We supply spraying contractors through farm-machinery dealers. They want a battery-powered, six-rotor crop sprayer for small plots that tractors can't enter.

1. Carry 15 L (15 kg) of diluted crop chemical. Fill, drain and rinse it on the aircraft.
2. Weigh 18.4 kg with batteries and an empty tank. Take-off mass is 35 kg at most.
3. Fly on two packs that our dealers stock: 22.2 V, 22 Ah, 20C, 77 x 200 x 67 mm, 2.5 kg each. Hover fully loaded for 12 minutes on 4,350 W.
4. Full thrust of at least 1.8 times the weight at 35 kg.
5. Ready to fly, no more than 2.5 m across the turning rotors and 750 mm high. For a pickup bed, one person breaks it down without tools until the body is no more than 700 mm wide.
6. Spread the nozzles over at least 1.7 m, and empty a full tank within one flight.
7. Work in spray mist, dust and wet crops on 35 °C days. Survive a level landing at full mass with a 3 g shock.
8. A dealer must be able to change an arm or a motor controller without soldering. The batteries must be isolated by hand with all covers on.
9. We expect 200 a year. Works cost should stay under US$2,800 each, and all tooling under US$40,000.
10. The maker is a light-machinery firm with general machining, sheet, tube and assembly shops. It has regular suppliers for castings, forgings, plastics, rubber, composites, springs, printing, welding, electronics and finishing.

# The design

**What hover asks of the rotors**

At 35 kg each rotor carries 35 x 9.81 / 6 = 57 N. I put the motors 775 mm from the centre, so neighbours are also 775 mm apart, and give them 714 mm propellers. The tips pass 61 mm apart and the whole span is about 2,265 mm.

The six discs cover 2.40 m², so ideal hover power is 343^1.5 / √(2 x 1.225 x 2.40) = 2,620 W. I allow 2.1 N m at 2,840 rpm per motor, or 3,750 W at the six shafts. That leaves 600 W of the 4,350 W for losses, pump and electronics. It also asks 70% of ideal from the blades, or 72% in 35 °C air, which is a lot for moulded ones and needs a thrust stand.

The motor is a bought 100 x 10 stator and magnet set of 100 rpm/V, giving 0.095 N m per ampere. Hover takes 2.1 of its 2.6 N m rating. Full thrust, estimated at 118 N for 46 A, takes 4.4 of its 4.7 N m peak. Two 6901 bearings, 23 mm between centres, carry a 12 mm stainless shaft, and a washer screwed to its lower end takes the lift into the lower bearing.

Each propeller has two blades that swing on pivots, so they fold for transport and pull themselves straight when turning. I estimate that pull at 1.6 kN. A stainless sleeve, held in both hub plates, takes it, and the pivot screw only clamps. The blades are moulded in glass-filled nylon, in two hands.

**Getting 1.55 m of arms into a pickup**

Fixed arms miss the 700 mm width. Folding them down needs 558 mm from hub edge to motor axis plus 56 mm of motor below the hinge. On legs long enough for that, with the 230 mm above the arms, the aircraft would be 844 mm high, against 750. Folded flat along the hub's sides, the motors would still lie 487 mm from the centre. So the arms plug in.

Each is a bought 30 x 1.5 carbon tube; a 2 mm wall would add 0.2 kg to the six. At full thrust the moment at the hub clamp's mouth is 118 N x 563 mm = 66 N m, which gives 73 MPa in the tube. With a modulus of 100 GPa the tip rises 5 mm. An inner socket sets depth and roll, and a slit clamp with a cam lever holds the arm at the hub's edge. Their centres are 60 mm apart, so the socket sees 1.1 kN. A keyed plug in the root connects as the arm goes home.

Four 10 mm carbon rods brace the middle arms to their neighbours. They come off by thumb nuts.

**A hub that the price can bear**

The arm roots sit between two 3 mm plates with a 42 mm gap. Across the hub's middle, three arms bring 118 x (775 + 2 x 388) = 183 N m, or 4.1 kN in each plate. The top plate has a 250 mm hatch, so half of that passes in front of it, where the narrowest section, at the battery-lead slot, is 56 x 3 mm: 12 MPa before bending, which I have yet to work out.

A solid aluminium plate this size weighs 1.11 kg, a phenolic laminate one 0.57 kg. Carbon sheet would be stiffer, but the cost aim rules it out. I choose routed phenolic laminate, which needs no tool and lets every hole pattern come from one file. The clamps and sockets are milled 6061, and twelve turned spacers hold the plates and the battery deck elsewhere.

The batteries strap to a deck in the hatch, on top, because the tank fills the space below.

**Liquid below, landing gear round it**

The tank tapers to its outlet. Inside the walls it holds 7.0 L below the waist and 8.4 L above, 15.4 L before the filler shelf is counted. At 200 a year a rotomoulded HDPE tank needs one modest mould. Blow moulding would take too much of the tooling money, and welded formed halves would put a long seam under chemical. The filler stands forward of the hub. A three-way cock feeds the pump, shuts the tank or drains it.

The tank lies in grooves on two 12 x 2 tubes of 7075 and is screwed by four hangers to the leg clamps under the hub. If the tubes alone carry it, each sees 80 N: 63 MPa, or 190 MPa at 3 g, against about 500 MPa at yield.

Two bent 16 x 1.5 hoops of 6061 form the legs, with skids 596 mm apart. A 3 g landing puts 258 N on each foot, 159 mm outside its clamp. That is 41 N m and 181 MPa, against about 276 MPa at yield. Moulded nylon half-tees join the tubes without welding. Two shapes make all 24 halves, which spreads the cost of two small moulds.

**Spraying where the air goes down**

A boom fixed to the landing gear could start no wider than 350 mm from the centre, leaving 500 mm of overhang to a nozzle at 850. I hang each boom half from its middle arm instead, at 520 and 791 mm. The outer nozzle, at 960, then overhangs by 169 mm and bends about a tenth as much. All four nozzles lie under the middle rotors' discs. Size 01 tips pass about 0.4 L/min each at 3 bar, so 1.6 L/min empties the tank in 9.4 minutes.

**Current, heat and plugs**

Loaded hover draws 4,350 / 44.4 = 98 A. Full thrust draws 276 A, within the packs' 440 A, but the board's terminals take 250 A continuously, so full throttle is for seconds. The two main battery plugs hang in front of the dome and serve as the isolator.

Each arm has its own fuse on the board, not drawn yet, and plugs at board, root and controller. The controller sits in a moulded pod under the motor, with its heat-sink pins outside in the air. I estimate 75 °C at the sink on a 35 °C day. A conical motor roof sheds spray, and twelve vents under its rim let air out. A formed ABS dome covers the batteries; two sprung pins lock it.

**Building and servicing it**

Arm roots, spacers, board and electronics go on the bottom plate, then hoops, panels and top plate. Motors are built first, then mounted on their pods, wired, and plugged in as complete arms. Braces, tank, pump, skids and boom follow, with propellers, batteries and dome last. To draw an arm, part the battery plugs, lift off the dome, free its rods at the front or rear arms' thumb nuts and open the lever. A boom half leaves with its arm once its hose is pulled.

**Check against the brief**

- 15 L: volume met, 15.4 L; the 15 kg payload is missed by 0.9 kg, because of the mass below.
- Fill and rinse in place: met. Draining: missed; about 0.07 L stays on the tank's floor, behind the ridges over the two tubes, until the floor outside them is raised to their height. The tank isn't meant to lift out.
- 18.4 kg empty, 35 kg at take-off: missed. I estimate 20.9 kg, 20.3 kg of parts and 0.6 kg of leads, so 35.9 kg full. Until weight comes out, the tank must be filled about 0.9 L short. Before release the milled arm clamps, sockets and pod parts and the tank's wall must lose at least 0.9 kg together, with their strength worked out again, and the other 1.6 kg, for which I see no cheap source, must come out too unless you accept 20.0 kg empty. The model still has all of this weight in it.
- The two packs: met; they lie side by side on the deck.
- 12 minutes on 4,350 W: to be tested. It uses 19.6 of 22 Ah, a thin reserve; if the blades fall short on the thrust stand, their shape or the mass must change.
- Thrust: to be tested; 708 N is 2.06 times the weight at 35 kg, but only at 44.4 V. The loss from sagging packs and hot air must be worked out.
- Span and height: met, 2,265 and 640 mm.
- Broken down without tools: met, 631 mm over the skids with the loose hose ends tucked in. The dome's brim stops the levers opening, so it must come off first.
- Nozzle spread: met, 1,920 mm.
- One tank a flight: to be tested; 9.4 minutes by the tips' rating.
- Mist, dust and heat: to be tested, after a sum for the packs' temperature under the dome.
- 3 g landing: to be tested by dropping. Hoops and cross tubes pass on paper; the nylon tees are unproven, and need their stress worked out first.
- Arm or controller without soldering: met, all plugs.
- Isolation with covers on: met. There is no stop button; the handset disarms the motors.
- Cost and tooling: not costed. Laminate plates, bought tube, the rotomoulded tank and repeated tees serve them, but both stay open until parts and moulds are quoted.
- The maker's shops: met; they machine, bend and assemble, and the listed suppliers' trades cover the other made parts.

Two more things need a test. I estimate 60 MPa in the blade's eye at full thrust and 35 in hover; fatigue and creep of wet, warm nylon at those stresses must be checked before release. The arms' first mode is near 23 Hz, which the rotors cross at about 1,380 rpm while spinning up.

design.py (build123d, millimetres) builds the pieces and their assembly, and ends with product, the parts list, where each made piece names the folder of its shop programs. Its other words: bodies: what moves as one, the first standing still; joins: how the copies of a body hold; joints: a tree, each at 0 in the pose drawn; stops: copies that meet at the end of a range; cables: drawn only; order: each copy with the way it comes from, and how far; show: about six seconds of the product at work; carries: the load of its use; yearly: how many are made in a year; spec: the ratings, loads, sizes and flows of such a product; drives: what moves each axis; tools: tool points with their payload; balances: it walks, flies, swims or balances. Part 1 of 4:

FILE: design.py
"""Six-rotor 15 L crop sprayer. X runs along the boom, the filler neck points to -Y."""
from functools import cache
from math import atan2, copysign, cos, degrees, hypot, pi, radians, sin, sqrt, tan

from build123d import *


# ---------------------------------------------------------------- sizes
WHEELBASE = 1550
ARM_Z = 410
CLEAR = {3: 3.4, 4: 4.5, 5: 5.5}
SUNK = 2.24  # head of an ISO 10642 screw, in diameters
WASHER_T = {3: 0.5, 4: 0.8}  # ISO 7089
WAVE_T, WAVE_GAP = 0.5, 0.6  # a DIN 137 wave washer, drawn flat, and the gap that it presses in
FLANGE_NUT = (10, 1, 5.5)  # M4: the flange, its thickness, and the height
DOWEL_PRESS, DOWEL_SLIP = -0.02, 0.02  # reamed holes for ISO 2338 pins

# Hub. Places on an arm are (out along it, beside it).
HUB_FLAT, HUB_CORNER, HUB_GAP, PLATE, THIN_PLATE = 200, 217, 42, 3, 2
FLOOR_Z, ROOF_Z = ARM_Z - HUB_GAP / 2, ARM_Z + HUB_GAP / 2
BELLY_Z, TOP_Z = FLOOR_Z - PLATE, ROOF_Z + PLATE
HATCH_D, HATCH_SEAM, HATCH_SEAL = 250, 1.4, 2  # a foam strip, squeezed by 30%, fills the seam
DRAIN_R, DRAIN_D = 75, 5
PANEL_R, PANEL_L, TAB_AT, TAB_L = 195, 156.5, 45, 16
PANEL_RELIEF = 0.5  # a panel's ends stand clear of both plates, which close with the arm clamps
EDGE_SPACER = (186, 24)
DECK_SPACERS = [(0, 113), (0, -113), *[(x, y) for x in (108, -108) for y in (28, -28)]]
SPACER_D, SPACER_THREAD = 7, 9
LEAD_SLOT_Y, LEAD_SLOT, LEAD_SLOT_R = -163, (40, 19), 3.5
AERIAL_HOLES = [(-30, -180), (-5, -180)]
PUMP_SOCKET_AT = (-160, 50)
LAMP_AT, LAMP, PANEL_SCREW = (49, -9), (34, 12), (-29, -7)

# Arm roots
TUBE_D, TUBE_WALL, TUBE_SEAT, TUBE_STOP_D = 30, 1.5, 30.1, 26
ROOT_RING_D, ROOT_FLANGE, ROOT_FILLET = 38, 7, 4.2
CLAMP_X, CLAMP_L, CLAMP_W, CLAMP_FACE, CLAMP_SLIT = 182, 30, 58, 3, 1.5
CLAMP_SCREWS, CLAMP_STUD = [(188, -23), (203, -23)], (192, 23)
CLAMP_DOWELS, CLAMP_DOWEL, CLAMP_DOWEL_DEPTH = [(187, 12), (207, -12)], (3, 8), 7  # they line the clamp up with the socket
SOCKET_X, SOCKET_L, SOCKET_W, SOCKET_WALL = 127, 16, 54, 3
SOCKET_SCREWS = [(136, 22), (136, -22)]
KEY_X, KEY, KEY_IN = 138, (4, 10), 2  # a fixed pin in an open keyway sets the arm's roll and lets it draw out
FERRULE_D, FERRULE_SPIGOT, FERRULE_BORE, FERRULE_WALL, KEYWAY = 29.9, 20, 22, 3, (10.5, 4.1, 3)
FERRULE_X, FERRULE_NOSE = SOCKET_X + SOCKET_WALL, SOCKET_L - SOCKET_WALL
# A cross pin clocks the ferrule to the tube while its glue cures. Pin and keyway leave 0.25 deg of roll each way; the pod's key leaves 0.4 to level the motor
FERRULE_PIN_X, FERRULE_PIN, FERRULE_PIN_SUNK = 155, (3, 6), 0.3
HANDS = [1, -1] * 3  # the side of each arm's lever; 1 is also a clockwise rotor
LEVER_ANGLES = [175, 239, 79, -52, 4, 93]
LEVER_L, LEVER_PIN_Z, CAM_R, CAM_THROW = 58, 12, 8, 1
LEVER_SEAT_D = 14

# Pods, from the motor's axis and the arm's axis
POD_OUTLINE = [(54, -18), (54, 18), (40, 41), (-43, 41), (-56, 22), (-56, -22), (-43, -41), (40, -41)]
POD_CORNER, POD_DRAFT, POD_WALL, POD_BOTTOM = 9, 7, 2, -23.5
DECK_Z, DECK_T, DECK_NOTCH = 14, 4, 25
DECK_SCREWS = [(x, y) for x in (-33, -43) for y in (21, -21)]
WELL_Y, WELL_D = 26, 7.4
COVER_SCREWS = [(x, y) for x in (32, -20) for y in (WELL_Y, -WELL_Y)]
POD_HANGER_X, HANGER_POST_D, HANGER_POST_THREAD = 16, 10, 10
HANGER_POSTS = [(POD_HANGER_X, y) for y in (WELL_Y, -WELL_Y)]
AIR_SLOTS, AIR_SLOT = [(-2, 33), (-2, -33)], (18, 8)
PHASE_X, PHASE_SLOT, PHASE_PITCH, PHASE_PLUG, PHASE_SOCKET = 35.5, (14, 28), 5.5, (8, 20, 16), 6  # the MR60 plug passes slot and grommet
ESC_X, ESC, ESC_POST, ESC_SCREWS = 13, (58, 38, 12), 23, [(24, -14), (-12, 14)]
ESC_Z = DECK_Z - ESC_POST
# The heat sink's base closes a window in the cover, and its pins stand wholly outside, in air from any side
SINK, SINK_PLAY, SINK_SCREW_SUNK, FIN, FIN_PITCH, FINS = (63, 36, 2.5), 0.5, 1, (2.2, 2.2, 16), 5, (13, 7)
FIN_BEVEL = (17, 12)  # the outboard pins shorten toward the pod's nose
SINK_Z = ESC_Z - ESC[2] - SINK[2]
ESC_INLET = (6, -4.5)  # x and z of the supply socket's face, which looks into the tube
COLLAR_D, COLLAR_NECK_D, COLLAR_MOUTH, COLLAR_STEP, COLLAR_END, COLLAR_LIP = 36, 34, -104, -66, -28, 3
WING_L, WING_W, WING_T, WING_FILLET = 20, 52, 10, 6.2
LUG_L, LUG_W, LUG_BOTTOM, LUG_SLIT, LUG_FILLET = COLLAR_STEP - COLLAR_MOUTH, 16, -26, 3, 8.2
PINCH_X, PINCH_Z, POD_KEY_X = (-97, -75), -21.5, -40
TUBE_START, TUBE_END = SOCKET_X + SOCKET_L, WHEELBASE / 2 + COLLAR_END - COLLAR_LIP

# Motors, heights above the arm's axis
BASE_Z = DECK_Z + DECK_T
BASE_FLANGE_D, BASE_FLANGE_T, BASE_PILOT_D, BASE_PILOT_L, BASE_PCD = 54, 6, 28, 2, 40
BASE_SCREWS = [(BASE_PCD / 2 * x, BASE_PCD / 2 * y) for x, y in ((1, 0), (0, 1), (-1, 0), (0, -1))]
BOSS_D, BOSS_SHOULDER_D, BOSS_BORE_D, BOSS_TOP = 30, 36, 21, 49
SHAFT_D, BEARING_D, BEARING_W = 12, 24, 6  # ball bearing 6901
# The outer rings are bonded with retaining compound, the inner rings slide, and the shaft is pressed into the bell only
BEARING_SEAT_D, JOURNAL_D, SHAFT_SEAT_D = BEARING_D + 0.02, SHAFT_D - 0.01, SHAFT_D + 0.04
BEARING_Z = (20, BOSS_TOP - BEARING_W)
STATOR_D, STATOR_Z, STATOR_T, SLOTS, POLES, AIR_GAP = 100, 27, 10, 36, 42, 0.5
DOWEL_AT, STATOR_DOWEL = (16, 16), (3, 12)
BELL_D, BELL_BORE, BELL_BOTTOM, BELL_RIM_D, BELL_RIM = 110, 107.5, 23, 112, (43, 45.5)
BELL_BOSS_D, BELL_CROWN, BELL_TOP = 34, 52.5, 56
BELL_CEILING, BELL_CEILING_D, BELL_LEDGE_D, BELL_EAVES, MAGNET_Z = 50, 32, 104, 43.8, (26, 38)
BELL_VENTS, BELL_VENT_Z, BELL_VENT_H, BELL_VENT_D, BELL_VENT_AT = 12, 39, 3.5, 32, 65  # under the rim; they pump air up through the windings
SHAFT_HEAD_D, SHAFT_HEAD_T, SHAFT_THREAD = 15, 2, 12
END_WASHER_D, END_WASHER_T = 15.5, 2.5

# Propellers
PIVOT_R, PROP_PLATE, PROP_DISC_D, PROP_END_D, PROP_BAR_W = 40, 3, 34, 18, 14
PROP_SCREWS = [(12 * cos(radians(a)), 12 * sin(radians(a))) for a in (60, 120, 240, 300)]
RIB_W, RIB_NOSE, RIB_BOSS_D, PROP_SLOT = 5, 13.7, 10, (18, 18, 6)
ROOT_T, ROOT_R, ROOT_SHOULDER, PIVOT_WASHER, PIVOT_WASHER_T = 10, 13, (8, 17.5), (18, 8.2), 1
ROOT_NOSE, ROOT_NOSE_T, ROOT_FLAT, ROOT_DRAFT = (30, 4), 7, 14, 0.5
ROOT_RIM, ROOT_WEB = 2.5, 4.5  # both faces are cored out between the rim and the washers' boss
BUSH_D, BUSH_GROOVE = 11, (10.2, 2)  # a brass bush is moulded into each root; its waist holds it
# The sleeve is clamped solid and enters both plates, so that it takes the blade's 1.6 kN at 70 MPa and the screw only clamps
SLEEVE_D, SLEEVE_PLAY, SLEEVE_SEAT_D, SLEEVE_SPIGOT, SLEEVE_HOLE = 8, 0.06, 6, (5.96, 2.7), 4.2
RIB_RELIEF = 0.4  # the upper plate bears on the boss and the sleeves only
# A wave washer under a steel shim sets the blade's drag. It gives only 0.3 (910 MPa), so the upper washer stays on the sleeve's shoulder as the plate is drawn down
DRAG_H, SHIM_T = 0.4, 0.3
PIVOT_STACK = DRAG_H + SHIM_T + ROOT_T + 2 * PIVOT_WASHER_T
PIVOT_Z, BLADE_UP = BELL_TOP + PROP_PLATE, DRAG_H + SHIM_T + PIVOT_WASHER_T + ROOT_T / 2
PIVOT_HOLES = [(PIVOT_R, 0), (-PIVOT_R, 0)]
PROP_PILOT = (SHAFT_HEAD_D + 0.06, SHAFT_HEAD_T + 0.1)
BLADE_L, BLADE_FOLD, BLADE_EDGE = 317, 90, 1
# Span, leading edge, trailing edge, pitch angle, thickness, camber, rise
BLADE_ROWS = [(6, -12, 12, 0, 6, 0, 0), (18, -12.5, 16, 3, 6, 0, 0), (30, -13.5, 23, 10, 5.8, 0.4, 0), (54, -14.5, 33, 17, 5, 1.2, 0),
              (78, -14.5, 41, 19, 4.4, 1.8, 0), (102, -14.5, 38.5, 18.5, 4.2, 1.8, 0), (150, -14, 33, 16, 3.8, 1.6, 0.5),
              (230, -13, 23.5, 12.5, 3, 1.2, 2), (BLADE_L, -12.5, 13, 10.5, 2, 0.7, 4)]
BLADE_SPANS = [6, 12, 18, 24, 30, 42, 54, 66, 78, 90, 102, 126, 150, 176, 202, 230, 258, 288, BLADE_L]
ROTOR_ANGLES = [99, -21, 23, 84, -18, 30]
BLADE_ANGLES = [(13, -36), (-34, 20), (-22, 28), (-15, 28), (8, -34), (29, -23)]  # from straight

# Braces
BRACE_AT = [520, 475, 475] * 2
BRACE_W, BRACE_H, BRACE_T, BRACE_SCREW, SPLIT = 46, 19, 6, 19, 0.4
BRACE_THREAD, THUMB_NUT = 4.5, (12, 4)  # the screws stay in the lower half, and rods and boom come off them by hand
ROD_D, ROD_BORE, EYE_T, EYE_NOSE, EYE_FLAT, EYE_SHOULDER, EYE_SPIGOT = 10, 8, 5, 5, 13, 17, 20

# Undercarriage
GEAR_D, GEAR_WALL, CROSS_D, CROSS_WALL = 16, 1.5, 12, 2
SKID_X, SKID_L, SLEEVE_OD, SLEEVE_BORE, SLEEVE_L = 298, 520, 35, 15.4, 120
SKID_Z = SLEEVE_OD / 2
HOOP_Y, HOOP_Z, HOOP_BEND, LEG_LEAN = 80, 358, 64, 16
RAIL_UP, CROSS_Y = 115, 41  # up the leg from the skid
RAIL_X, RAIL_Z = SKID_X - RAIL_UP * sin(radians(LEG_LEAN)), SKID_Z + RAIL_UP * cos(radians(LEG_LEAN))
TEE_RUN, TEE_REACH, TEE_WALL, TEE_SCREW, TEE_BOSS_D, TEE_BOSS_Z, TEE_GAP = 24, 26, 2.5, 18, 7.5, 11.5, 0.2
BUTT = GEAR_D / 2 + 0.2  # where a branch tube ends, from the axis of the run
SADDLE_X, SADDLE_W, SADDLE_T, SADDLE_SCREW, CAP_H = 130, 36, 18, 13, 15
SADDLE_REACH, SADDLE_TAPS, SADDLE_THREAD = 30, (7, 18), 11  # where the tank is screwed on
PLUG_HEAD = (26, 3)
PLUG_L, PLUG_RIB_D = 14, 13.8

# Tank
TANK_W, TANK_FRONT, TANK_BACK, TANK_TOP, TANK_WAIST, TANK_WALL = 330, -155, 165, 326, 235, 3.5
TANK_CORNER, TANK_EDGE, TANK_DRAFT, TANK_SOLE = 40, 16, 2, (206, 220)
TANK_GROOVE, TANK_RIB = 3, (24, 8)
TANK_BOSS_Y, TANK_BOSS, TANK_BOSS_HOLE, INSERT = 123, (20, 8), 14, (6, 8)
TANK_BOSSES = [(x, y) for y in (TANK_BOSS_Y, -TANK_BOSS_Y) for x in (SADDLE_X, -SADDLE_X)]
TANK_HANGER_T, TANK_HANGER_H, TANK_HANGER_ADJUST = 2.5, 50, 2  # the slot takes up the moulding's scatter
TANK_HANGER_Z, TANK_HANGER_BACK = TANK_TOP + TANK_BOSS[1], HOOP_Y + SADDLE_REACH - TANK_BOSS_Y
TANK_BOTTOM = RAIL_Z + CROSS_D / 2 - TANK_GROOVE
NOSE_W, NOSE_Z, NOSE_TOP = 76, 306, 323
FILLER_Y, FILLER_D, FILLER_PITCH, FILLER_TOP, FILLER_CAP_D, FILLER_CAP_H = -236, 56, 3, 360, 68, 27
OUTLET_D, OUTLET_PITCH, OUTLET_L, OUTLET_CAP_D, OUTLET_CAP_H, ELBOW_THREAD = 40, 2, 22, 48, 24, 12
OUTLET_END = TANK_BOTTOM - OUTLET_L
FILLER_CROWN, OUTLET_CROWN, VENT_D, RELIEF_D, RELIEF_HOLES = 4, 8, 6, 2, [(5.5, 0), (-5.5, 0)]
FLUTES, FLUTE_D, FLUTE_DEPTH, FLUTE_BAND = 12, 8, 1.5, 6  # a grip for wet gloves
GASKET_T, GASKET_GAP, NECK_LAND = 2, 1.7, 1.2  # free, squeezed, and the lip that squeezes it
# The threaded necks and the bosses are turned fittings, spin-welded into the moulding
NECK_FLANGE, NECK_WALL = 3, 6
FILLER_NECK, OUTLET_NECK = (FILLER_D, FILLER_PITCH, FILLER_TOP - NOSE_TOP), (OUTLET_D, OUTLET_PITCH, OUTLET_L)

# Boom and plumbing
BOOM_D, BOOM_WALL, BOOM_Z, BOOM_END = 16, 1, 343, 975
BOOM_START = 180  # each half ends under the hub, clear of the tank, and hangs on one arm only
NOZZLE_X, BARREL_DROP, BARREL_L, HOSE_D, HOSE_BORE, HOSE_GRIP = (425, 960), 28, 44, 8, 5, 12
NOZZLE_EAR, NOZZLE_DROP, NOZZLE_SCREWS = 8, 92, [(0, SADDLE_SCREW), (0, -SADDLE_SCREW)]
HANGER_T, HANGER_W, HANGER_EAR, HANGER_RING_D, HANGER_LUG, HANGER_SLIT = 10, 62, 2.5, 22, 20, 3
HANGER_TOP = ARM_Z - BRACE_H - EYE_T
HANGER_DROP, HANGER_PINCH, HANGER_BORE = HANGER_TOP - BOOM_Z, 15, BOOM_D + 0.05
HANGER_POST_L = ARM_Z + DECK_Z - HANGER_TOP
PUMP_X, PUMP_AXIS, PUMP_FRONT, PUMP_BACK, PUMP_PORT = -185, 35, -66, 58, 14
PUMP_FEET = [(x, y) for x in (35, -35) for y in (22, -22)]
PUMP_PLATE_X, PUMP_PLATE_W = (-254, -238, -114), 100
CLIP_X, CLIP_BAND, CLIP_W, CLIP_REACH = (-232, -122), 1.5, 10, 13  # clips hold the plate, and the cross tubes' spans stay undrilled
PLATE_SCREWS = [(x, s * (CROSS_Y - CLIP_REACH)) for s in (1, -1) for x in CLIP_X]
PUMP_PLATE_Z = RAIL_Z + CROSS_D / 2 + CLIP_BAND
STRAINER_AT, STRAINER_L, HOSE_TEE_X, HOSE_TEE_L = (-32, -105, 68), 48, -290, 22
ELBOW_TURN, ELBOW_DROP = 20, 14
# The outlet's elbow is a three-way cock: its handle points to the open port, and across them both are shut
COCK_D, COCK_H, COCK_PLUG, COCK_STEM_D, COCK_HANDLE, COCK_SHUT, COCK_DRAIN = 23, 23, (16, 12), 8, (30, 10, 7), 90, 180

# Batteries, dome and masts
BATTERY, BATTERY_X, PAD, STRAP_Y, STRAP_W, STRAP_T = (77, 200, 67), 57, (70, 150, 3), 58, 20, 1.5
PLUG_D, PLUG_PAIR_L, PLUG_CUP = 15, 60, 6
DOME_R, DOME_WALL, DOME_RIM_Z, DOME_SUNK, BRIM_R, BRIM_FILLET = 182, 1.6, 468, 10, 192, 5
POST_R, POST_D, POST_NECK_D, POST_BALL_D, POST_TOP = 155.5, 8, 5, 5.5, 477
POST_ANGLES = [45, 135, 220, 315]  # one post is off the square, so that the dome fits one way only
GROMMET_HOLE, GROMMET_D, GROMMET_LIP = 9, 11.5, 2
DOME_LUG_W, DOME_LUG_H, DOME_LUG_IN = 14, 14, 7
# Two sprung pins lock the dome: each passes through a tongue that hangs from it, and the tongue's bevel pushes it back on the way down
CATCH_ANGLES, CATCH_R, CATCH_Z, CATCH_PIN_D, CATCH_STROKE, CATCH_GAP = [150, 330], 165, 453, 5, 5, 0.5
CATCH_THREAD, CATCH_BODY_L, CATCH_KNOB = 10, 22, (18, 15)
CATCH_BLOCK, CATCH_SCREW_Y, CATCH_SCREW_DEPTH = (8, 26, 14), 9, 9
TONGUE_T, TONGUE_TIP_Z, TONGUE_LAND, TONGUE_BEVEL, TONGUE_HOLE = 6, 438, 1, 9, 6
# The masts stand out beyond the brim, so that the dome lifts off between them; the right one on a long leg of its foot
MAST_R, FOOT_R, BRACKET_R = 230, 162, 186
MAST_AT, MAST_FOLDS = [(MAST_R, 0), (0, MAST_R)], [-90, 90]
MAST_SOCKETS, MAST_SOCKET_TURNS, MAST_LEAD_LOOP = [(150, -38), (0, 165)], [30, 45], 27
FOOT_T, FOOT_SCREW, BRACKET_W, BRACKET_SCREWS = 4, 14, 27, [(BRACKET_R - MAST_R, y) for y in (8, -8)]
FORK, FORK_PIVOT, KNUCKLE_D, KNUCKLE_L, KNUCKLE_SEAT = (15, 14, 18), 12, 8, 22, 12
KNUCKLE_T, KNUCKLE_FLAT, FORK_PLAY, FORK_WINDOW = 6, 10, 0.3, 6
FORK_REACH = KNUCKLE_D / 2 + 0.05  # from the pivot to the fork's back and floor
LOCK_D, LOCK_H, LOCK_PITCH, LOCK_LIFT = 14, 10, 1, 4.5  # a knurled collar screws down on the fork and locks the mast upright
LOCK_Z = FORK[2] - FORK_PIVOT
MAST_D, MAST_H, ANTENNA_D, ANTENNA_H, SEAT_D, SEAT_H, SEAT_DEPTH = 4, 160, 66, 14, 26, 14, 10

# Electronics
BOARD_D, BOARD_T, BOARD_LIFT, MAIN_R, MAIN_PITCH = 136, 3, 5, 58, 18
BOARD_Z = FLOOR_Z + BOARD_LIFT
BOARD_TOP = BOARD_Z + BOARD_T
BOARD_POSTS = [(x, y) for x in (28, -28) for y in (16, -16)]
ARM_PLUG, ARM_PLUG_L, ARM_PLUG_NOSE, ARM_PLUG_FLANGE, PIN_Y = (8.2, 16), 16, 7, 1.5, 3.6  # XT60I
XT60, XT30 = (8.2, 15.5, 8, 7), (5.2, 10.2, 6, 6)  # thick, wide, body, nose
XT60_LEGS, XT30_LEGS = (60, 2.7), (60, 1.9)  # where the board sockets' legs stand from the board's middle, and their holes
PLUG_WALL, XT30_PIN_Y, SLACK = 0.9, 2.5, (7, 40, 8)  # the slack of an arm's leads lies in its tube: height, length and number of half waves
LOOP_X, LOOP_R = 90, 13  # each lead from the board to an arm's root lies in one turn, which gives the board's plug its stroke
TERMINAL, TERMINAL_THREAD, TERMINAL_PITCH, TERMINAL_ROWS = (13, 13, 13.5), (6, 10), 2.54, 5
TERMINAL_PIN, TERMINAL_HOLE = 1.13, 1.5  # the square pins are 1.6 across their corners, which cut into the holes' plating
LUG_PALM, LUG_BARREL, LUG_REACH = (13, 2), (9, 14), 10
SIGNAL_PLUG, SUPPLY_PLUG, SIGNAL_SOCKET = (4, 6.5, 7), (4, 9, 7), 4  # JST GH, of four and of six poles
M8_HOLE, M8_FLANGE, M8_NOSE, M8_TAIL, M8_HEAD, M8_OUTLET = 8.2, (11, 2), (6.5, 7), 10, (9, 17), (7, 16, 14.5)  # M8 circular connector; the outlet's diameter, reach and height
WIRE_D, COAX_D, COAX_CLIP = 4.2, 1.8, (1, 7, 7)  # 12 AWG; band, width and reach of the clip
MAIN_D, MAIN_Z, MAIN_RISE, TIE_W, TIE_T = 8.5, 419, 60, 3.6, 1.2  # 6 AWG
TIE_OFFSET = (SPACER_D + TIE_W) / 2 + 0.2
TRAY_D, TRAY_POST, TRAY_POST_FLATS, FLIGHT_BOX, FLIGHT_PAD = 78, 13, 5.5, (36, 56, 13), (34, 50, 3)
TRAY_Z = BOARD_TOP + TRAY_POST
FLIGHT_Z = TRAY_Z + THIN_PLATE + FLIGHT_PAD[2]
MODULE_R, MODULE, REGULATOR_OUTLET, FED = 108, (36, 28, 14), 11, ("Power module", "Pump regulator")
MODULE_ANGLES = {"Power module": 32, "Pump regulator": 148, "Data link": 212, "Receiver": 328}
# The flight controller's sockets: the way that each faces, and its place along that side
FLIGHT_PORTS = {"arm 1": (0, 0), "arm 2": (90, -10), "arm 3": (90, 10), "arm 4": (180, 0), "arm 5": (270, -10), "arm 6": (270, 10), "Power module": (0, 20), "Pump regulator": (180, -20),
                "Data link": (180, 20), "Receiver": (0, -20), "lamp": (270, 0), "right antenna": (0, -10), "rear antenna": (90, 0)}
SUPPLY = "Power module"
SIGNALS = [name for name in FLIGHT_PORTS if name != SUPPLY]

UP = (Align.CENTER, Align.CENTER, Align.MIN)
DOWN = (Align.CENTER, Align.CENTER, Align.MAX)
FLIP = Rot(180, 0, 0)


# ---------------------------------------------------------------- helpers
def turned(point, angle):
    a = radians(angle)
    return point[0] * cos(a) - point[1] * sin(a), point[0] * sin(a) + point[1] * cos(a)


def on_arms(points):
    return [turned((x, y * hand), 60 * k) for k, hand in enumerate(HANDS) for x, y in points]


def facing(point, way):
    return Location(Plane(origin=point, z_dir=way))


def revolved(profile):
    """A turned piece from its half section, (radius, height)."""
    with BuildPart() as piece:
        with BuildSketch(Plane.XZ):
            Polygon(*profile, align=None)
        revolve(axis=Axis.Z)
    return piece.part


def ring(outer, inner, height):
    return revolved([(inner / 2, 0), (outer / 2, 0), (outer / 2, height), (inner / 2, height)])


def bar(start, end, d):
    """A cylinder from point to point: a hole, a boss or a passage."""
    way = Vector(end) - Vector(start)
    return Solid.make_cylinder(d / 2, way.length, Plane(origin=start, z_dir=way))


def flat(sketch, thickness):
    with BuildPart() as piece:
        extrude(sketch, amount=thickness, dir=(0, 0, 1))
    return piece.part


def drilled_tube(d, wall, start, end, holes=()):
    """A tube along X; holes are (x, diameter, way, through both walls)."""
    with BuildPart() as piece:
        with BuildSketch(Plane.YZ.offset(start)):
            Circle(d / 2)
            Circle(d / 2 - wall, mode=Mode.SUBTRACT)
        extrude(amount=end - start)
        for x, size, way, through in holes:
            at = Vector(x, 0, 0)
            add(bar(at + Vector(way) * d, at - Vector(way) * d * through, size), mode=Mode.SUBTRACT)
    return piece.part


# ---------------------------------------------------------------- standard parts
@cache
def make_screw(standard, d, length):
    key = {"ISO4762": {3: 2.5, 4: 3, 5: 4}}.get(standard, {3: 2, 4: 2.5, 5: 3, 6: 4})[d]
    if standard == "ISO4762":
        r, top = {3: 2.75, 4: 3.5, 5: 4.25}[d], d
        head = [(d / 2, 0), (r, 0), (r, 0.9 * top), (0.9 * r, top)]
    elif standard == "ISO7380":
        r, top = 0.95 * d, 0.55 * d
        head = [(d / 2, 0), (r, 0), (r, 0.15 * top), (0.9 * r, 0.4 * top), (0.42 * r, top)]
    else:
        r, top = SUNK * d / 2, 0
        head = [(d / 2, d / 2 - r), (r, 0)]
    with BuildPart() as piece:
        add(revolved([(0, -length), (0.38 * d, -length), (d / 2, 0.12 * d - length), *head, (0, top)]))
        with BuildSketch(Plane.XY.offset(top)):
            RegularPolygon(key / 2, 6, major_radius=False)
        extrude(amount=-0.35 * d, mode=Mode.SUBTRACT)
    return piece.part


@cache
def make_lock_nut(d):
    flats, body, height = {3: (5.5, 2.4, 4), 4: (7, 3.2, 5), 5: (8, 4.7, 6.2)}[d]
    with BuildPart() as piece:
        with BuildSketch():
            RegularPolygon(flats / 2, 6, major_radius=False)
        extrude(amount=body)
        with Locations((0, 0, body)):
            Cone(0.47 * flats, 0.4 * flats, height - body, align=UP)
        Cylinder(d / 2, height, align=UP, mode=Mode.SUBTRACT)
    return piece.part


@cache
def make_socket_nut():
    with BuildPart() as piece:
        with BuildSketch():
            RegularPolygon(6.5, 6, major_radius=False)
            Circle(4, mode=Mode.SUBTRACT)
        extrude(amount=4)
    return piece.part


@cache
def make_flange_nut():
    flange, rim, height = FLANGE_NUT
    with BuildPart() as piece:
        add(ring(flange, 4, rim))
        with Locations((0, 0, height - make_lock_nut(4).bounding_box().size.Z)):
            add(make_lock_nut(4))
    return piece.part


@cache
def make_washer(d):
    return ring(*{3: (7, 3.2), 4: (9, 4.3)}[d], WASHER_T[d])


@cache
def make_wave_washer():
    return ring(7, 3.2, WAVE_T)


@cache
def make_thumb_nut():
    r, h = THUMB_NUT[0] / 2, THUMB_NUT[1]
    return revolved([(1.5, 0), (4, 0), (4, 1), (r, 1), (r, h - 0.4), (r - 0.4, h), (1.5, h)])


@cache
def make_insert():
    return revolved([(2.5, 0), (2.5, -INSERT[1]), (INSERT[0] / 2, -INSERT[1]), (INSERT[0] / 2, 0)])


def p_clip(d, band, width, reach):
    """Round a tube along X; its tab lies toward -Y, flush with its top."""
    top = d / 2 + band
    with BuildPart() as piece:
        with BuildSketch(Plane.YZ):
            Circle(top)
            with Locations((0, top)):
                Rectangle(reach + width / 2, band, align=(Align.MAX, Align.MAX))
            Circle(d / 2, mode=Mode.SUBTRACT)
        extrude(amount=width / 2, both=True)
        with Locations((0, -reach, top)):
            Hole(CLEAR[3] / 2, band)
    return piece.part


RACEWAY = [(0, 1.8), (0.7, 2.2), (0.7, BEARING_W - 2.2), (0, BEARING_W - 1.8)]  # depth, height


@cache
def make_bearing_inner():
    r, w = 7.9, BEARING_W
    return revolved([(SHAFT_D / 2, 0), (r, 0), *[(r - depth, z) for depth, z in RACEWAY], (r, w), (SHAFT_D / 2, w)])


@cache
def make_bearing_outer():
    """With its seals, and its balls as one ring that runs in the inner raceway."""
    r, rim, w = 7.95, 10.1, BEARING_W
    return revolved([(r, w - 0.3), *[(r - depth, z) for depth, z in reversed(RACEWAY)], (r, 0.3), (rim, 0.3), (rim, 0), (BEARING_D / 2, 0), (BEARING_D / 2, w), (rim, w), (rim, w - 0.3)])


@cache
def make_dowel(d, length):
    return revolved([(0, 0), (0.4 * d, 0), (d / 2, 0.1 * d), (d / 2, length - 0.1 * d), (0.4 * d, length), (0, length)])


# ---------------------------------------------------------------- hub
EDGE_SPACERS = [turned((EDGE_SPACER[0], EDGE_SPACER[1] * hand), 30 + 60 * k) for k, hand in enumerate(HANDS)]
HOOP_SCREWS = [(x, y + dy) for y in (HOOP_Y, -HOOP_Y) for x in (SADDLE_X, -SADDLE_X) for dy in (SADDLE_SCREW, -SADDLE_SCREW)]
POSTS = [turned((POST_R, 0), angle) for angle in POST_ANGLES]
PLATE_DOWELS = [(CLAMP_DOWEL[0] + DOWEL_SLIP, on_arms(CLAMP_DOWELS)), (KEY[0] + DOWEL_SLIP, on_arms([(KEY_X, 0)]))]
FOOT_AT = (0, FOOT_R - MAST_R)
FOOT_SCREWS = [(x, y + FOOT_AT[1]) for x, y in (turned((FOOT_SCREW, 0), 90 * k) for k in range(4))]
CATCH_SCREWS = [turned((CATCH_R + CATCH_BLOCK[0] / 2, y), angle) for angle in CATCH_ANGLES for y in (CATCH_SCREW_Y, -CATCH_SCREW_Y)]
MAST_SCREWS = [tuple(a + b for a, b in zip(at, turned(p, fold))) for at, fold, spots in zip(MAST_AT, MAST_FOLDS, (FOOT_SCREWS, BRACKET_SCREWS)) for p in spots]


def holed(outline, holes):
    """A plate's sketch; holes are (diameter, places)."""
    with BuildSketch() as sketch:
        add(outline)
        for d, places in holes:
            with Locations(*places):
                Circle(d / 2, mode=Mode.SUBTRACT)
    return sketch.sketch


def hub_outline():
    with BuildSketch() as sketch:
        RegularPolygon(HUB_FLAT, 6, major_radius=False)
        RegularPolygon(HUB_CORNER, 6, major_radius=False, rotation=30, mode=Mode.INTERSECT)
        fillet(sketch.vertices(), 10)
        with PolarLocations(PANEL_R, 6, start_angle=30), Locations((0, TAB_AT), (0, -TAB_AT)):
            SlotCenterToCenter(TAB_L, THIN_PLATE + 0.2, rotation=90, mode=Mode.SUBTRACT)
    return holed(sketch.sketch, [(CLEAR[4], on_arms(CLAMP_SCREWS + SOCKET_SCREWS)), (CLEAR[5], on_arms([CLAMP_STUD])), (CLEAR[3], EDGE_SPACERS)])


@cache
def make_top_plate():
    with BuildSketch() as sketch:
        add(holed(hub_outline(), [(HATCH_D, [(0, 0)]), (GROMMET_HOLE, POSTS), (M8_HOLE, MAST_SOCKETS), (CLEAR[3], MAST_SCREWS + CATCH_SCREWS)]))
        with Locations((0, LEAD_SLOT_Y)):
            RectangleRounded(*LEAD_SLOT, LEAD_SLOT_R, mode=Mode.SUBTRACT)
    return flat(sketch.sketch, PLATE)


@cache
def make_bottom_plate():
    holes = [(CLEAR[4], HOOP_SCREWS), (CLEAR[3], DECK_SPACERS + BOARD_POSTS), (GROMMET_HOLE, AERIAL_HOLES), (M8_HOLE, [PUMP_SOCKET_AT]), (DRAIN_D, on_arms([(DRAIN_R, 0)]))]
    return flat(holed(hub_outline(), holes + PLATE_DOWELS), PLATE)


@cache
def make_battery_deck():
    with BuildSketch() as sketch:
        Circle(HATCH_D / 2 - HATCH_SEAM)
        with GridLocations(2 * BATTERY_X, 2 * STRAP_Y, 2, 2), GridLocations(BATTERY[0] + STRAP_T, 0, 2, 1):
            SlotCenterToCenter(STRAP_W, STRAP_T + 0.7, rotation=90, mode=Mode.SUBTRACT)
    return flat(holed(sketch.sketch, [(CLEAR[3], DECK_SPACERS)]), PLATE)


@cache
def make_hatch_seal():
    deck = HATCH_D - 2 * HATCH_SEAM
    return ring(deck + 2 * HATCH_SEAL, deck, PLATE)


def panel_outline():
    with BuildSketch() as sketch:
        Rectangle(PANEL_L, HUB_GAP - 2 * PANEL_RELIEF)
        Rectangle(2 * TAB_AT, HUB_GAP - 0.2)
        with GridLocations(2 * TAB_AT, 0, 2, 1):
            Rectangle(TAB_L - 2, HUB_GAP + 2 * PLATE - 0.4)
        fillet([v for v in sketch.vertices() if abs(v.X) < PANEL_L / 2 - 1 and abs(v.Y) < HUB_GAP / 2], 0.8)
    return sketch.sketch


@cache
def make_edge_panel():
    return flat(panel_outline(), THIN_PLATE)


@cache
def make_front_panel():
    with BuildSketch() as sketch:
        add(holed(panel_outline(), [(CLEAR[3], [PANEL_SCREW])]))
        with Locations(LAMP_AT):
            RectangleRounded(LAMP[0] + 0.4, LAMP[1] + 0.4, 2.2, mode=Mode.SUBTRACT)
    return flat(sketch.sketch, THIN_PLATE)


def tapped_post(d, length, screw, depth):
    r = screw / 2
    return revolved([(r, 0), (d / 2, 0), (d / 2, length), (r, length), (r, length - depth), (0, length - depth), (0, depth), (r, depth)])


@cache
def make_hub_spacer():
    return tapped_post(SPACER_D, HUB_GAP, 3, SPACER_THREAD)


def spool(width):
    """A ring round the arm between two flanges that lie on the plates."""
    with BuildSketch() as sketch:
        Circle(ROOT_RING_D / 2)
        with GridLocations(0, HUB_GAP - ROOT_FLANGE, 1, 2):
            Rectangle(width, ROOT_FLANGE)
        fillet([v for v in sketch.vertices() if abs(v.X) < ROOT_RING_D / 2 - 1], ROOT_FILLET)
    return sketch.sketch


def lead_in(x, way, size=0.5):
    """The chamfer at the mouth of an arm's seat."""
    return Solid.make_cone(TUBE_SEAT / 2 + size, TUBE_SEAT / 2, size, Plane((x, 0, 0), z_dir=(way, 0, 0)))


@cache
def make_arm_clamp():
    mouth = CLAMP_X + CLAMP_L
    with BuildPart() as piece:
        extrude(Plane.YZ.offset(CLAMP_X) * spool(CLAMP_W), amount=CLAMP_L, dir=(1, 0, 0))
        with Locations((mouth - CLAMP_FACE / 2, 0, 0)):
            Box(CLAMP_FACE, CLAMP_W, HUB_GAP)
        add([bar((CLAMP_X, 0, 0), (mouth, 0, 0), TUBE_SEAT), lead_in(mouth, -1)], mode=Mode.SUBTRACT)
        with Locations((CLAMP_X + CLAMP_L / 2, CLAMP_W / 2, 0)):
            Box(CLAMP_L, CLAMP_W, CLAMP_SLIT, mode=Mode.SUBTRACT)
        with Locations(*CLAMP_SCREWS):
            Cylinder(2, HUB_GAP, mode=Mode.SUBTRACT)
        with Locations(CLAMP_STUD):
            Cylinder(CLEAR[5] / 2, HUB_GAP, mode=Mode.SUBTRACT)
        with Locations(*[facing((x, y, s * HUB_GAP / 2), (0, 0, s)) for s in (1, -1) for x, y in CLAMP_DOWELS]):
            Hole((CLAMP_DOWEL[0] + DOWEL_PRESS) / 2, CLAMP_DOWEL_DEPTH)
    return piece.part


def plug_section(grow=0):
    with BuildSketch() as sketch:
        RectangleRounded(ARM_PLUG[0] + 2 * grow, ARM_PLUG[1] + 2 * grow, 1.9 + max(grow, -1))
    return sketch.sketch


def plug_window():
    return plug_section(0.05)


ALONG_ARM = Rot(0, 90, 0)


@cache
def make_arm_socket():
    mouth = SOCKET_X + SOCKET_L
    with BuildPart() as piece:
        extrude(Plane.YZ.offset(SOCKET_X) * spool(SOCKET_W), amount=SOCKET_L, dir=(1, 0, 0))
        add([bar((FERRULE_X, 0, 0), (mouth, 0, 0), TUBE_SEAT), lead_in(mouth, -1)], mode=Mode.SUBTRACT)
        extrude(Pos(SOCKET_X, 0, 0) * ALONG_ARM * plug_window(), amount=SOCKET_WALL, dir=(1, 0, 0), mode=Mode.SUBTRACT)
        with Locations(*SOCKET_SCREWS):
            Cylinder(2, HUB_GAP, mode=Mode.SUBTRACT)
        with Locations((KEY_X, 0)):
            Cylinder((KEY[0] + DOWEL_PRESS) / 2, HUB_GAP, align=DOWN, mode=Mode.SUBTRACT)
    return piece.part


FERRULE_L, FERRULE_SPIGOT_D = FERRULE_NOSE + FERRULE_SPIGOT, TUBE_D - 2 * TUBE_WALL - 0.1
FERRULE_PROFILE = [(FERRULE_D / 2 - 1, 0), (FERRULE_D / 2, 1), (FERRULE_D / 2, FERRULE_NOSE), (FERRULE_SPIGOT_D / 2, FERRULE_NOSE),
                   (FERRULE_SPIGOT_D / 2, FERRULE_L - 0.6), (FERRULE_SPIGOT_D / 2 - 0.6, FERRULE_L)]


def keyway_section():
    with BuildSketch() as sketch:
        with Locations((FERRULE_D / 2, 0)):
            RectangleRounded(2 * KEYWAY[2], KEYWAY[1], 1.6)
    return sketch.sketch


@cache
def make_root_ferrule():
    """Pinned and bonded into the arm's inner end, with the keyway and the arm's plug; z = 0 at its nose."""
    with BuildPart() as piece:
        add(revolved([(0, 0), *FERRULE_PROFILE, (FERRULE_BORE / 2, FERRULE_L), (FERRULE_BORE / 2, FERRULE_WALL), (0, FERRULE_WALL)]))
        extrude(plug_window(), amount=FERRULE_WALL, dir=(0, 0, 1), mode=Mode.SUBTRACT)
        extrude(keyway_section(), amount=KEYWAY[0], dir=(0, 0, 1), mode=Mode.SUBTRACT)
        add(bar((0, 0, FERRULE_PIN_X - FERRULE_X), (FERRULE_D, 0, FERRULE_PIN_X - FERRULE_X), FERRULE_PIN[0] + DOWEL_PRESS), mode=Mode.SUBTRACT)
    return piece.part


@cache
def make_release_stud():
    with BuildPart() as piece:
        add(bar((0, 0, -56), (0, 0, LEVER_PIN_Z), 5))
        add(bar((0, -7, LEVER_PIN_Z), (0, 7, LEVER_PIN_Z), 7))
    return piece.part


@cache
def make_release_seat():
    """The cam bears on it and draws the stud up through it."""
    return ring(LEVER_SEAT_D, 5.1, LEVER_PIN_Z - CAM_THROW - CAM_R)


@cache
def make_release_lever():
    z = LEVER_PIN_Z
    with BuildPart() as piece:
        with BuildSketch(Plane.XZ):
            with BuildLine():
                ThreePointArc((2, z + 6), (30, z + 2), (LEVER_L, z + 3))
                Line((LEVER_L, z + 3), (LEVER_L, z))
                ThreePointArc((LEVER_L, z), (30, z - 2), (2, z - 1))
                Line((2, z - 1), (2, z + 6))
            make_face()
        extrude(amount=5, both=True)
        with BuildSketch():
            with Locations((LEVER_L / 2 - 5, 0)):
                SlotOverall(LEVER_L + 9, 9.6)
        extrude(amount=30, mode=Mode.INTERSECT)
        with BuildSketch(Plane.XZ):
            with Locations((0, z - CAM_THROW)):
                Circle(CAM_R)
        extrude(amount=7, both=True)
        add(bar((0, -8, z), (0, 8, z), 7.1), mode=Mode.SUBTRACT)
        with Locations((2.52, 0, z + 2.52)):
            Box(15, 5.3, 15, align=(Align.MAX, Align.CENTER, Align.MAX), mode=Mode.SUBTRACT)
    return piece.part


# ---------------------------------------------------------------- arms and braces
# Arms, rods, boom and masts are bought carbon tube and rod, cut to length. An arm gives 5 mm at full thrust and rings at 23 Hz.
# The holes for the ferrule's pin and the pod's key are drilled in one jig, on one line.
ARM_HOLES = [(FERRULE_PIN_X, FERRULE_PIN[0] + DOWEL_SLIP, (0, 0, -1), False), (WHEELBASE / 2 + POD_KEY_X, 3.2, (0, 0, -1), False)]


@cache
def make_arm_tube():
    return drilled_tube(TUBE_D, TUBE_WALL, TUBE_START, TUBE_END, ARM_HOLES)


def brace_clamp_outline():
    with BuildSketch() as sketch:
        with Locations((0, SPLIT)):
            Rectangle(BRACE_W, BRACE_H - SPLIT, align=(Align.CENTER, Align.MIN))
        fillet(sketch.vertices().group_by(Axis.Y)[-1], 1)
        Circle(TUBE_D / 2, mode=Mode.SUBTRACT)
    return sketch.sketch


@cache
def make_brace_clamp():
    with BuildPart() as piece:
        extrude(Plane.YZ * brace_clamp_outline(), amount=BRACE_T / 2, both=True)
        with GridLocations(0, 2 * BRACE_SCREW, 1, 2):
            Cylinder(1.6, BRACE_H, align=UP, mode=Mode.SUBTRACT)
    return piece.part


@cache
def make_brace_saddle():
    """The clamp's lower half."""
    with BuildPart() as piece:
        extrude(Plane.YZ * brace_clamp_outline(), amount=BRACE_T / 2, both=True)
        with GridLocations(0, 2 * BRACE_SCREW, 1, 2):
            Cylinder(1.6, BRACE_H - BRACE_THREAD, align=UP, mode=Mode.SUBTRACT)
            Cylinder(1.5, BRACE_H, align=UP, mode=Mode.SUBTRACT)
    return piece.part


# Each rod runs from a screw of a middle arm's clamp to the nearer screw of the next arm's.
ROD_ENDS = [(turned((BRACE_AT[k], side * BRACE_SCREW), 60 * k), turned((BRACE_AT[k + side], -side * BRACE_SCREW), 60 * (k + side))) for k in (0, 3) for side in (1, -1)]
ROD_SPAN = (Vector(ROD_ENDS[0][1]) - Vector(ROD_ENDS[0][0])).length


@cache
def make_brace_rod():
    return drilled_tube(ROD_D, (ROD_D - ROD_BORE) / 2, EYE_SHOULDER, ROD_SPAN - EYE_SHOULDER)


EYE_PROFILE = [(0, -EYE_NOSE), (ROD_D / 2 - 2, -EYE_NOSE), (ROD_D / 2, 2 - EYE_NOSE), (ROD_D / 2, EYE_SHOULDER), (ROD_BORE / 2 - 0.05, EYE_SHOULDER),
               (ROD_BORE / 2 - 0.05, EYE_SHOULDER + EYE_SPIGOT - 0.6), (ROD_BORE / 2 - 0.65, EYE_SHOULDER + EYE_SPIGOT), (0, EYE_SHOULDER + EYE_SPIGOT)]


@cache
def make_rod_eye():
    with BuildPart() as piece:
        add(revolved(EYE_PROFILE))
        with Locations((EYE_T, 0, EYE_FLAT), (-EYE_T, 0, EYE_FLAT)):
            Box(EYE_T, ROD_D, EYE_FLAT + EYE_NOSE, align=DOWN, mode=Mode.SUBTRACT)
        add(bar((-ROD_D, 0, 0), (ROD_D, 0, 0), 3.2), mode=Mode.SUBTRACT)
    return piece.part


# ---------------------------------------------------------------- pods
def wing_section():
    with BuildSketch() as sketch:
        Circle(COLLAR_D / 2)
        with Locations((0, DECK_Z - WING_T / 2)):
            Rectangle(WING_W, WING_T)
        for z in (DECK_Z - WING_T, DECK_Z):
            fillet([v for v in sketch.vertices() if abs(v.X) < COLLAR_D / 2 and abs(v.Y - z) < 0.1], WING_FILLET)
    return sketch.sketch


def lug_section(d):
    with BuildSketch() as sketch:
        Circle(d / 2)
        Rectangle(LUG_W, -LUG_BOTTOM, align=(Align.CENTER, Align.MAX))
        fillet([v for v in sketch.vertices() if LUG_BOTTOM + 1 < v.Y < -1], LUG_FILLET)
    return sketch.sketch


@cache
def make_pod_socket():
    with BuildPart() as piece:
        add(bar((COLLAR_STEP, 0, 0), (COLLAR_END, 0, 0), COLLAR_D))
        extrude(Plane.YZ.offset(COLLAR_END) * wing_section(), amount=WING_L, dir=(-1, 0, 0))
        extrude(Plane.YZ.offset(COLLAR_MOUTH) * lug_section(COLLAR_NECK_D), amount=LUG_L, dir=(1, 0, 0))
        add([bar((COLLAR_MOUTH, 0, 0), (COLLAR_END - COLLAR_LIP, 0, 0), TUBE_SEAT), lead_in(COLLAR_MOUTH, 1)], mode=Mode.SUBTRACT)
        add(bar((COLLAR_MOUTH, 0, 0), (COLLAR_END, 0, 0), TUBE_STOP_D), mode=Mode.SUBTRACT)
        with BuildSketch():
            with Locations((COLLAR_MOUTH, 0)):
                SlotCenterToCenter(2 * (LUG_L + 4), LUG_SLIT)
        extrude(amount=LUG_BOTTOM, mode=Mode.SUBTRACT)
        for x in PINCH_X:
            add([bar((x, 0, PINCH_Z), (x, LUG_W, PINCH_Z), CLEAR[3]), bar((x, 0, PINCH_Z), (x, -LUG_W, PINCH_Z), 3)], mode=Mode.SUBTRACT)
        with Locations(*DECK_SCREWS):
            Cylinder(2, DECK_Z, align=UP, mode=Mode.SUBTRACT)
        with Locations((POD_KEY_X, 0)):
            Cylinder(1.5, COLLAR_D, align=DOWN, mode=Mode.SUBTRACT)
    return piece.part


def pod_outline(inset=0):
    with BuildSketch() as sketch:
        Polygon(*POD_OUTLINE, align=None)
        fillet(sketch.vertices(), POD_CORNER)
        if inset:
            offset(amount=-inset)
    return sketch.sketch

def pod_deck_outline():
    with BuildSketch() as sketch:
        add(pod_outline())
        with Locations((COLLAR_END + 0.5, 0)):
            Rectangle(60, DECK_NOTCH + 2.4, align=(Align.MAX, Align.CENTER), mode=Mode.SUBTRACT)
        Circle(BASE_PILOT_D / 2 + 0.15, mode=Mode.SUBTRACT)
        with Locations((PHASE_X, 0)):
            SlotOverall(*PHASE_SLOT[::-1], rotation=90, mode=Mode.SUBTRACT)
        with Locations(*AIR_SLOTS):
            SlotOverall(*AIR_SLOT, mode=Mode.SUBTRACT)
    return sketch.sketch


@cache
def make_pod_deck():
    with BuildPart() as piece:
        extrude(pod_deck_outline(), amount=DECK_T, dir=(0, 0, 1))
        with Locations(*[(x, y, DECK_T) for x, y in DECK_SCREWS + HANGER_POSTS], *[Pos(x, y) * FLIP for x, y in BASE_SCREWS]):
            CounterSinkHole(CLEAR[4] / 2, 4.5, DECK_T, counter_sink_angle=90)
        with Locations(*COVER_SCREWS, *ESC_SCREWS):
            Cylinder(1.5, DECK_T, align=UP, mode=Mode.SUBTRACT)
    return piece.part


def pod_body(wall):
    """The pod's outside (wall 0) or its room, round four screw wells."""
    depth = DECK_Z - POD_BOTTOM - wall
    with BuildPart() as piece:
        loft([Pos(0, 0, DECK_Z) * pod_outline(wall), Pos(0, 0, DECK_Z - depth) * pod_outline(wall + depth * tan(radians(POD_DRAFT)))], ruled=True)
        fillet(piece.edges().group_by(Axis.Z)[0], 3 - wall)
        well = DECK_Z - POD_BOTTOM - POD_WALL
        with Locations(*[(x, y, POD_BOTTOM + wall) for x, y in COVER_SCREWS]):
            Cone(WELL_D / 2 + 0.8 * wall + well * tan(radians(1)), WELL_D / 2 + 0.8 * wall, well, align=UP, mode=Mode.SUBTRACT)
        if wall:
            fillet([e for e in piece.edges().group_by(Axis.Z)[0] if e.is_closed], wall / 2)
    return piece.part


def pod_openings():
    """The gap for the socket, the screw holes, a drain, and the ways for the heat sink and the boom's posts."""
    r = COLLAR_D / 2 + 0.4
    with BuildPart() as piece:
        with BuildSketch(Plane.YZ.offset(COLLAR_STEP)):
            Circle(r)
            Polygon((-r, 0), (r, 0), (r + 0.5, DECK_Z + 1), (-r - 0.5, DECK_Z + 1), align=None)
        extrude(amount=20)
        with Locations(*[(x, y, DECK_Z) for x, y in COVER_SCREWS]):
            Cylinder(CLEAR[3] / 2, 3 * POD_WALL, mode=Mode.ADD)
        with BuildSketch(Plane.XY.offset(POD_BOTTOM)):
            with Locations((POD_KEY_X, 0)):
                Circle(CLEAR[3] / 2)
            with Locations(*HANGER_POSTS):
                Circle(HANGER_POST_D / 2 + 0.3)
            with Locations((ESC_X, 0)):
                RectangleRounded(SINK[0] + 2 * SINK_PLAY, SINK[1] + 2 * SINK_PLAY, 2)
        extrude(amount=1.5 * POD_WALL, both=True)
    return piece.part


@cache
def make_pod_cover():
    with BuildPart() as piece:
        add(pod_body(0))
        add(pod_body(POD_WALL), mode=Mode.SUBTRACT)
        add(pod_openings(), mode=Mode.SUBTRACT)
    return piece.part


def keyed_section(size, inset=0):
    """Two cut corners key a plug."""
    thick, wide = size[0] - 2 * inset, size[1] - 2 * inset
    with BuildSketch() as sketch:
        Rectangle(thick, wide)
        chamfer(sketch.vertices().group_by(Axis.Y)[0], thick / 4)
    return sketch.sketch


def live_half(size):
    """The half of an XT plug toward the supply: z = 0 on the mating face, its nose up."""
    with BuildPart() as piece:
        extrude(keyed_section(size), amount=size[2], dir=(0, 0, -1))
        extrude(keyed_section(size, PLUG_WALL), amount=size[3], dir=(0, 0, 1))
    return piece.part


def load_half(size):
    """The half toward the load, whose shroud takes that nose."""
    with BuildPart() as piece:
        extrude(keyed_section(size), amount=size[2] + size[3], dir=(0, 0, 1))
        extrude(keyed_section(size, PLUG_WALL), amount=size[3] + 0.5, dir=(0, 0, 1), mode=Mode.SUBTRACT)
    return piece.part


@cache
def make_phase_plug():
    return flat(keyed_section(PHASE_PLUG), PHASE_PLUG[2])


@cache
def make_controller_plug():
    return live_half(XT60)


INLET = Pos(ESC_INLET[0], 0, ESC_INLET[1]) * ALONG_ARM


def fin_places():
    """A grid, less the lane for the boom's hanger and the room round the screws."""
    grid = [(ESC_X + FIN_PITCH * (i - (FINS[0] - 1) / 2), FIN_PITCH * (j - (FINS[1] - 1) / 2)) for i in range(FINS[0]) for j in range(FINS[1])]
    return [(x, y) for x, y in grid if abs(x - POD_HANGER_X) > (HANGER_T + FIN[0]) / 2 and all(hypot(x - a, y - b) > 4.5 for a, b in ESC_SCREWS)]


@cache
def make_speed_controller():
    """z = 0 on its top."""
    with BuildPart() as piece:
        with Locations((ESC_X, 0)):
            Box(*ESC, align=DOWN)
        fillet(piece.edges().filter_by(Axis.Z), 2)
        with BuildSketch(Plane((ESC_X, 0, SINK_Z - ESC_Z))):
            RectangleRounded(*SINK[:2], 1.5)
        extrude(amount=SINK[2])
        with Locations(*[(x, y, SINK_Z - ESC_Z) for x, y in fin_places()]):
            Box(*FIN, align=DOWN)
        with BuildSketch(Plane.XZ), Locations((ESC_X + SINK[0] / 2, SINK_Z - ESC_Z - FIN[2])):
            Polygon((-FIN_BEVEL[0], 0), (0, 0), (0, FIN_BEVEL[1]), align=None)
        extrude(amount=SINK[1] / 2, both=True, mode=Mode.SUBTRACT)
        with Locations(*[Pos(x, y, SINK_Z - ESC_Z) * FLIP for x, y in ESC_SCREWS]):
            CounterBoreHole(1.6, 2.9, SINK_SCREW_SUNK)
        extrude(Pos(PHASE_X, 0) * keyed_section(PHASE_PLUG), amount=PHASE_SOCKET, dir=(0, 0, -1), mode=Mode.SUBTRACT)
        with Locations((ESC_INLET[0], 0)):
            Box(XT60[2] + XT60[3] - 1, XT60[1] + 3, 2 * (ESC_INLET[1] - ESC_Z) + 1, align=(Align.MIN, Align.CENTER, Align.MIN))
        extrude(Pos(0, 0, -ESC_Z) * INLET * keyed_section(XT60, PLUG_WALL), amount=XT60[3] + 0.5, dir=(1, 0, 0), mode=Mode.SUBTRACT)
    return piece.part


@cache
def make_controller_post():
    return ring(SPACER_D, 3.2, ESC_POST)


# ---------------------------------------------------------------- motors
BASE_OUTSIDE = [(BASE_PILOT_D / 2 - 0.4, BASE_Z - BASE_PILOT_L), (BASE_PILOT_D / 2, BASE_Z - BASE_PILOT_L + 0.4), (BASE_PILOT_D / 2, BASE_Z), (BASE_FLANGE_D / 2, BASE_Z),
                (BASE_FLANGE_D / 2, BASE_Z + BASE_FLANGE_T), (BOSS_SHOULDER_D / 2, BASE_Z + BASE_FLANGE_T), (BOSS_SHOULDER_D / 2, STATOR_Z), (BOSS_D / 2 - 0.02, STATOR_Z),
                (BOSS_D / 2 - 0.02, BOSS_TOP - 0.6), (BOSS_D / 2 - 0.62, BOSS_TOP)]
BASE_INSIDE = [(BEARING_SEAT_D / 2 + 0.4, BOSS_TOP), (BEARING_SEAT_D / 2, BOSS_TOP - 0.4), (BEARING_SEAT_D / 2, BEARING_Z[1]), (BOSS_BORE_D / 2, BEARING_Z[1]),
               (BOSS_BORE_D / 2, BEARING_Z[0] + BEARING_W), (BEARING_SEAT_D / 2, BEARING_Z[0] + BEARING_W), (BEARING_SEAT_D / 2, BASE_Z - BASE_PILOT_L + 0.4), (BEARING_SEAT_D / 2 + 0.4, BASE_Z - BASE_PILOT_L)]


@cache
def make_motor_base():
    with BuildPart() as piece:
        add(revolved(BASE_OUTSIDE + BASE_INSIDE))
        with Locations(*[(x, y, BASE_Z) for x, y in BASE_SCREWS]):
            Cylinder(2, BASE_FLANGE_T, align=UP, mode=Mode.SUBTRACT)
        with Locations((*DOWEL_AT, BASE_Z)):
            Cylinder((STATOR_DOWEL[0] + DOWEL_PRESS) / 2, BASE_FLANGE_T, align=UP, mode=Mode.SUBTRACT)
    return piece.part


@cache
def make_stator():
    r = STATOR_D / 2
    with BuildPart() as piece:
        with BuildSketch():
            Circle(37)
            Circle(31, mode=Mode.SUBTRACT)
            Circle(BOSS_SHOULDER_D / 2)
            with PolarLocations(25, 6, start_angle=45):
                Rectangle(16, 6)
            with PolarLocations(r - 7, SLOTS):
                Rectangle(13, 2.6)
            with PolarLocations(r - 0.5, SLOTS):
                Rectangle(2, 6.6)
            Circle(r, mode=Mode.INTERSECT)
            Circle(BOSS_D / 2, mode=Mode.SUBTRACT)
            with Locations(DOWEL_AT):
                Circle(1.52, mode=Mode.SUBTRACT)
        extrude(amount=STATOR_T)
        with Locations((0, 0, STATOR_T / 2)), PolarLocations(r - 7.25, SLOTS):
            Box(10, 5.8, STATOR_T + 4.4)
    return piece.part


@cache
def make_magnet_ring():
    r = STATOR_D / 2 + AIR_GAP
    with BuildPart() as piece:
        with BuildSketch():
            Circle(BELL_BORE / 2 - 0.03)
            Circle(r + 1.8, mode=Mode.SUBTRACT)
            with PolarLocations(r + 1, POLES):
                Rectangle(2, 6)
        extrude(amount=MAGNET_Z[1] - MAGNET_Z[0])
    return piece.part


BELL_SKIRT = [(BELL_D / 2, BELL_BOTTOM), (BELL_D / 2, BELL_RIM[0]), (BELL_RIM_D / 2, BELL_RIM[0]), (BELL_RIM_D / 2, BELL_RIM[1])]
BELL_ROOF = [(BELL_BOSS_D / 2, BELL_CROWN), (BELL_BOSS_D / 2, BELL_TOP)]
BELL_INSIDE = [(BELL_CEILING_D / 2, BELL_CEILING), (BELL_LEDGE_D / 2, BELL_EAVES), (BELL_LEDGE_D / 2, MAGNET_Z[1]), (BELL_BORE / 2, MAGNET_Z[1]),
               (BELL_BORE / 2, BELL_BOTTOM + 0.4), (BELL_BORE / 2 + 0.4, BELL_BOTTOM)]


@cache
def make_motor_bell():
    r = SHAFT_D / 2
    with BuildPart() as piece:
        add(revolved([*BELL_SKIRT, *BELL_ROOF, (r + 0.5, BELL_TOP), (r, BELL_TOP - 0.5), (r, BELL_CEILING), *BELL_INSIDE]))
        with Locations(*[(x, y, BELL_TOP) for x, y in PROP_SCREWS]):
            Hole(1.5, BELL_TOP - BELL_CEILING)
        with Locations((0, 0, BELL_VENT_Z)), PolarLocations(BELL_VENT_AT, BELL_VENTS):
            Cylinder(BELL_VENT_D / 2, BELL_VENT_H, align=UP, mode=Mode.SUBTRACT)
    return piece.part


SHAFT_END = BEARING_Z[0]  # the end washer is clamped to the shaft, and carries the lift into the lower bearing
SHAFT_PROFILE = [(JOURNAL_D / 2 - 0.5, SHAFT_END), (JOURNAL_D / 2, SHAFT_END + 1), (JOURNAL_D / 2, BELL_CEILING - 0.5), (SHAFT_SEAT_D / 2, BELL_CEILING - 0.5), (SHAFT_SEAT_D / 2, BELL_TOP),
                 (SHAFT_HEAD_D / 2, BELL_TOP), (SHAFT_HEAD_D / 2, BELL_TOP + SHAFT_HEAD_T - 0.4), (SHAFT_HEAD_D / 2 - 0.4, BELL_TOP + SHAFT_HEAD_T)]


@cache
def make_motor_shaft():
    return revolved([(0, SHAFT_END + SHAFT_THREAD), (2.5, SHAFT_END + SHAFT_THREAD), (2.5, SHAFT_END), *SHAFT_PROFILE, (0, BELL_TOP + SHAFT_HEAD_T)])


@cache
def make_preload_washer():
    """A nested wave spring of two turns, drawn at its fitted height between the bell and the upper inner ring."""
    return ring(END_WASHER_D, SHAFT_D + 0.2, BELL_CEILING - BOSS_TOP)


@cache
def make_end_washer():
    return ring(END_WASHER_D, CLEAR[5], END_WASHER_T)


# ---------------------------------------------------------------- propellers
def prop_bar(disc):
    with BuildSketch() as sketch:
        Rectangle(2 * PIVOT_R, PROP_BAR_W)
        with GridLocations(2 * PIVOT_R, 0, 2, 1):
            Circle(PROP_END_D / 2)
        if disc:
            Circle(PROP_DISC_D / 2)
        fillet([v for v in sketch.vertices() if abs(abs(v.Y) - PROP_BAR_W / 2) < 0.01], 4.2)
    return sketch.sketch


def prop_rib():
    with BuildSketch() as sketch:
        RectangleRounded(2 * (PIVOT_R - RIB_NOSE), RIB_W, 2)
        Circle(RIB_BOSS_D / 2)
        fillet([v for v in sketch.vertices() if abs(v.X) < RIB_BOSS_D and abs(abs(v.Y) - RIB_W / 2) < 0.01], 4.2)
    return sketch.sketch
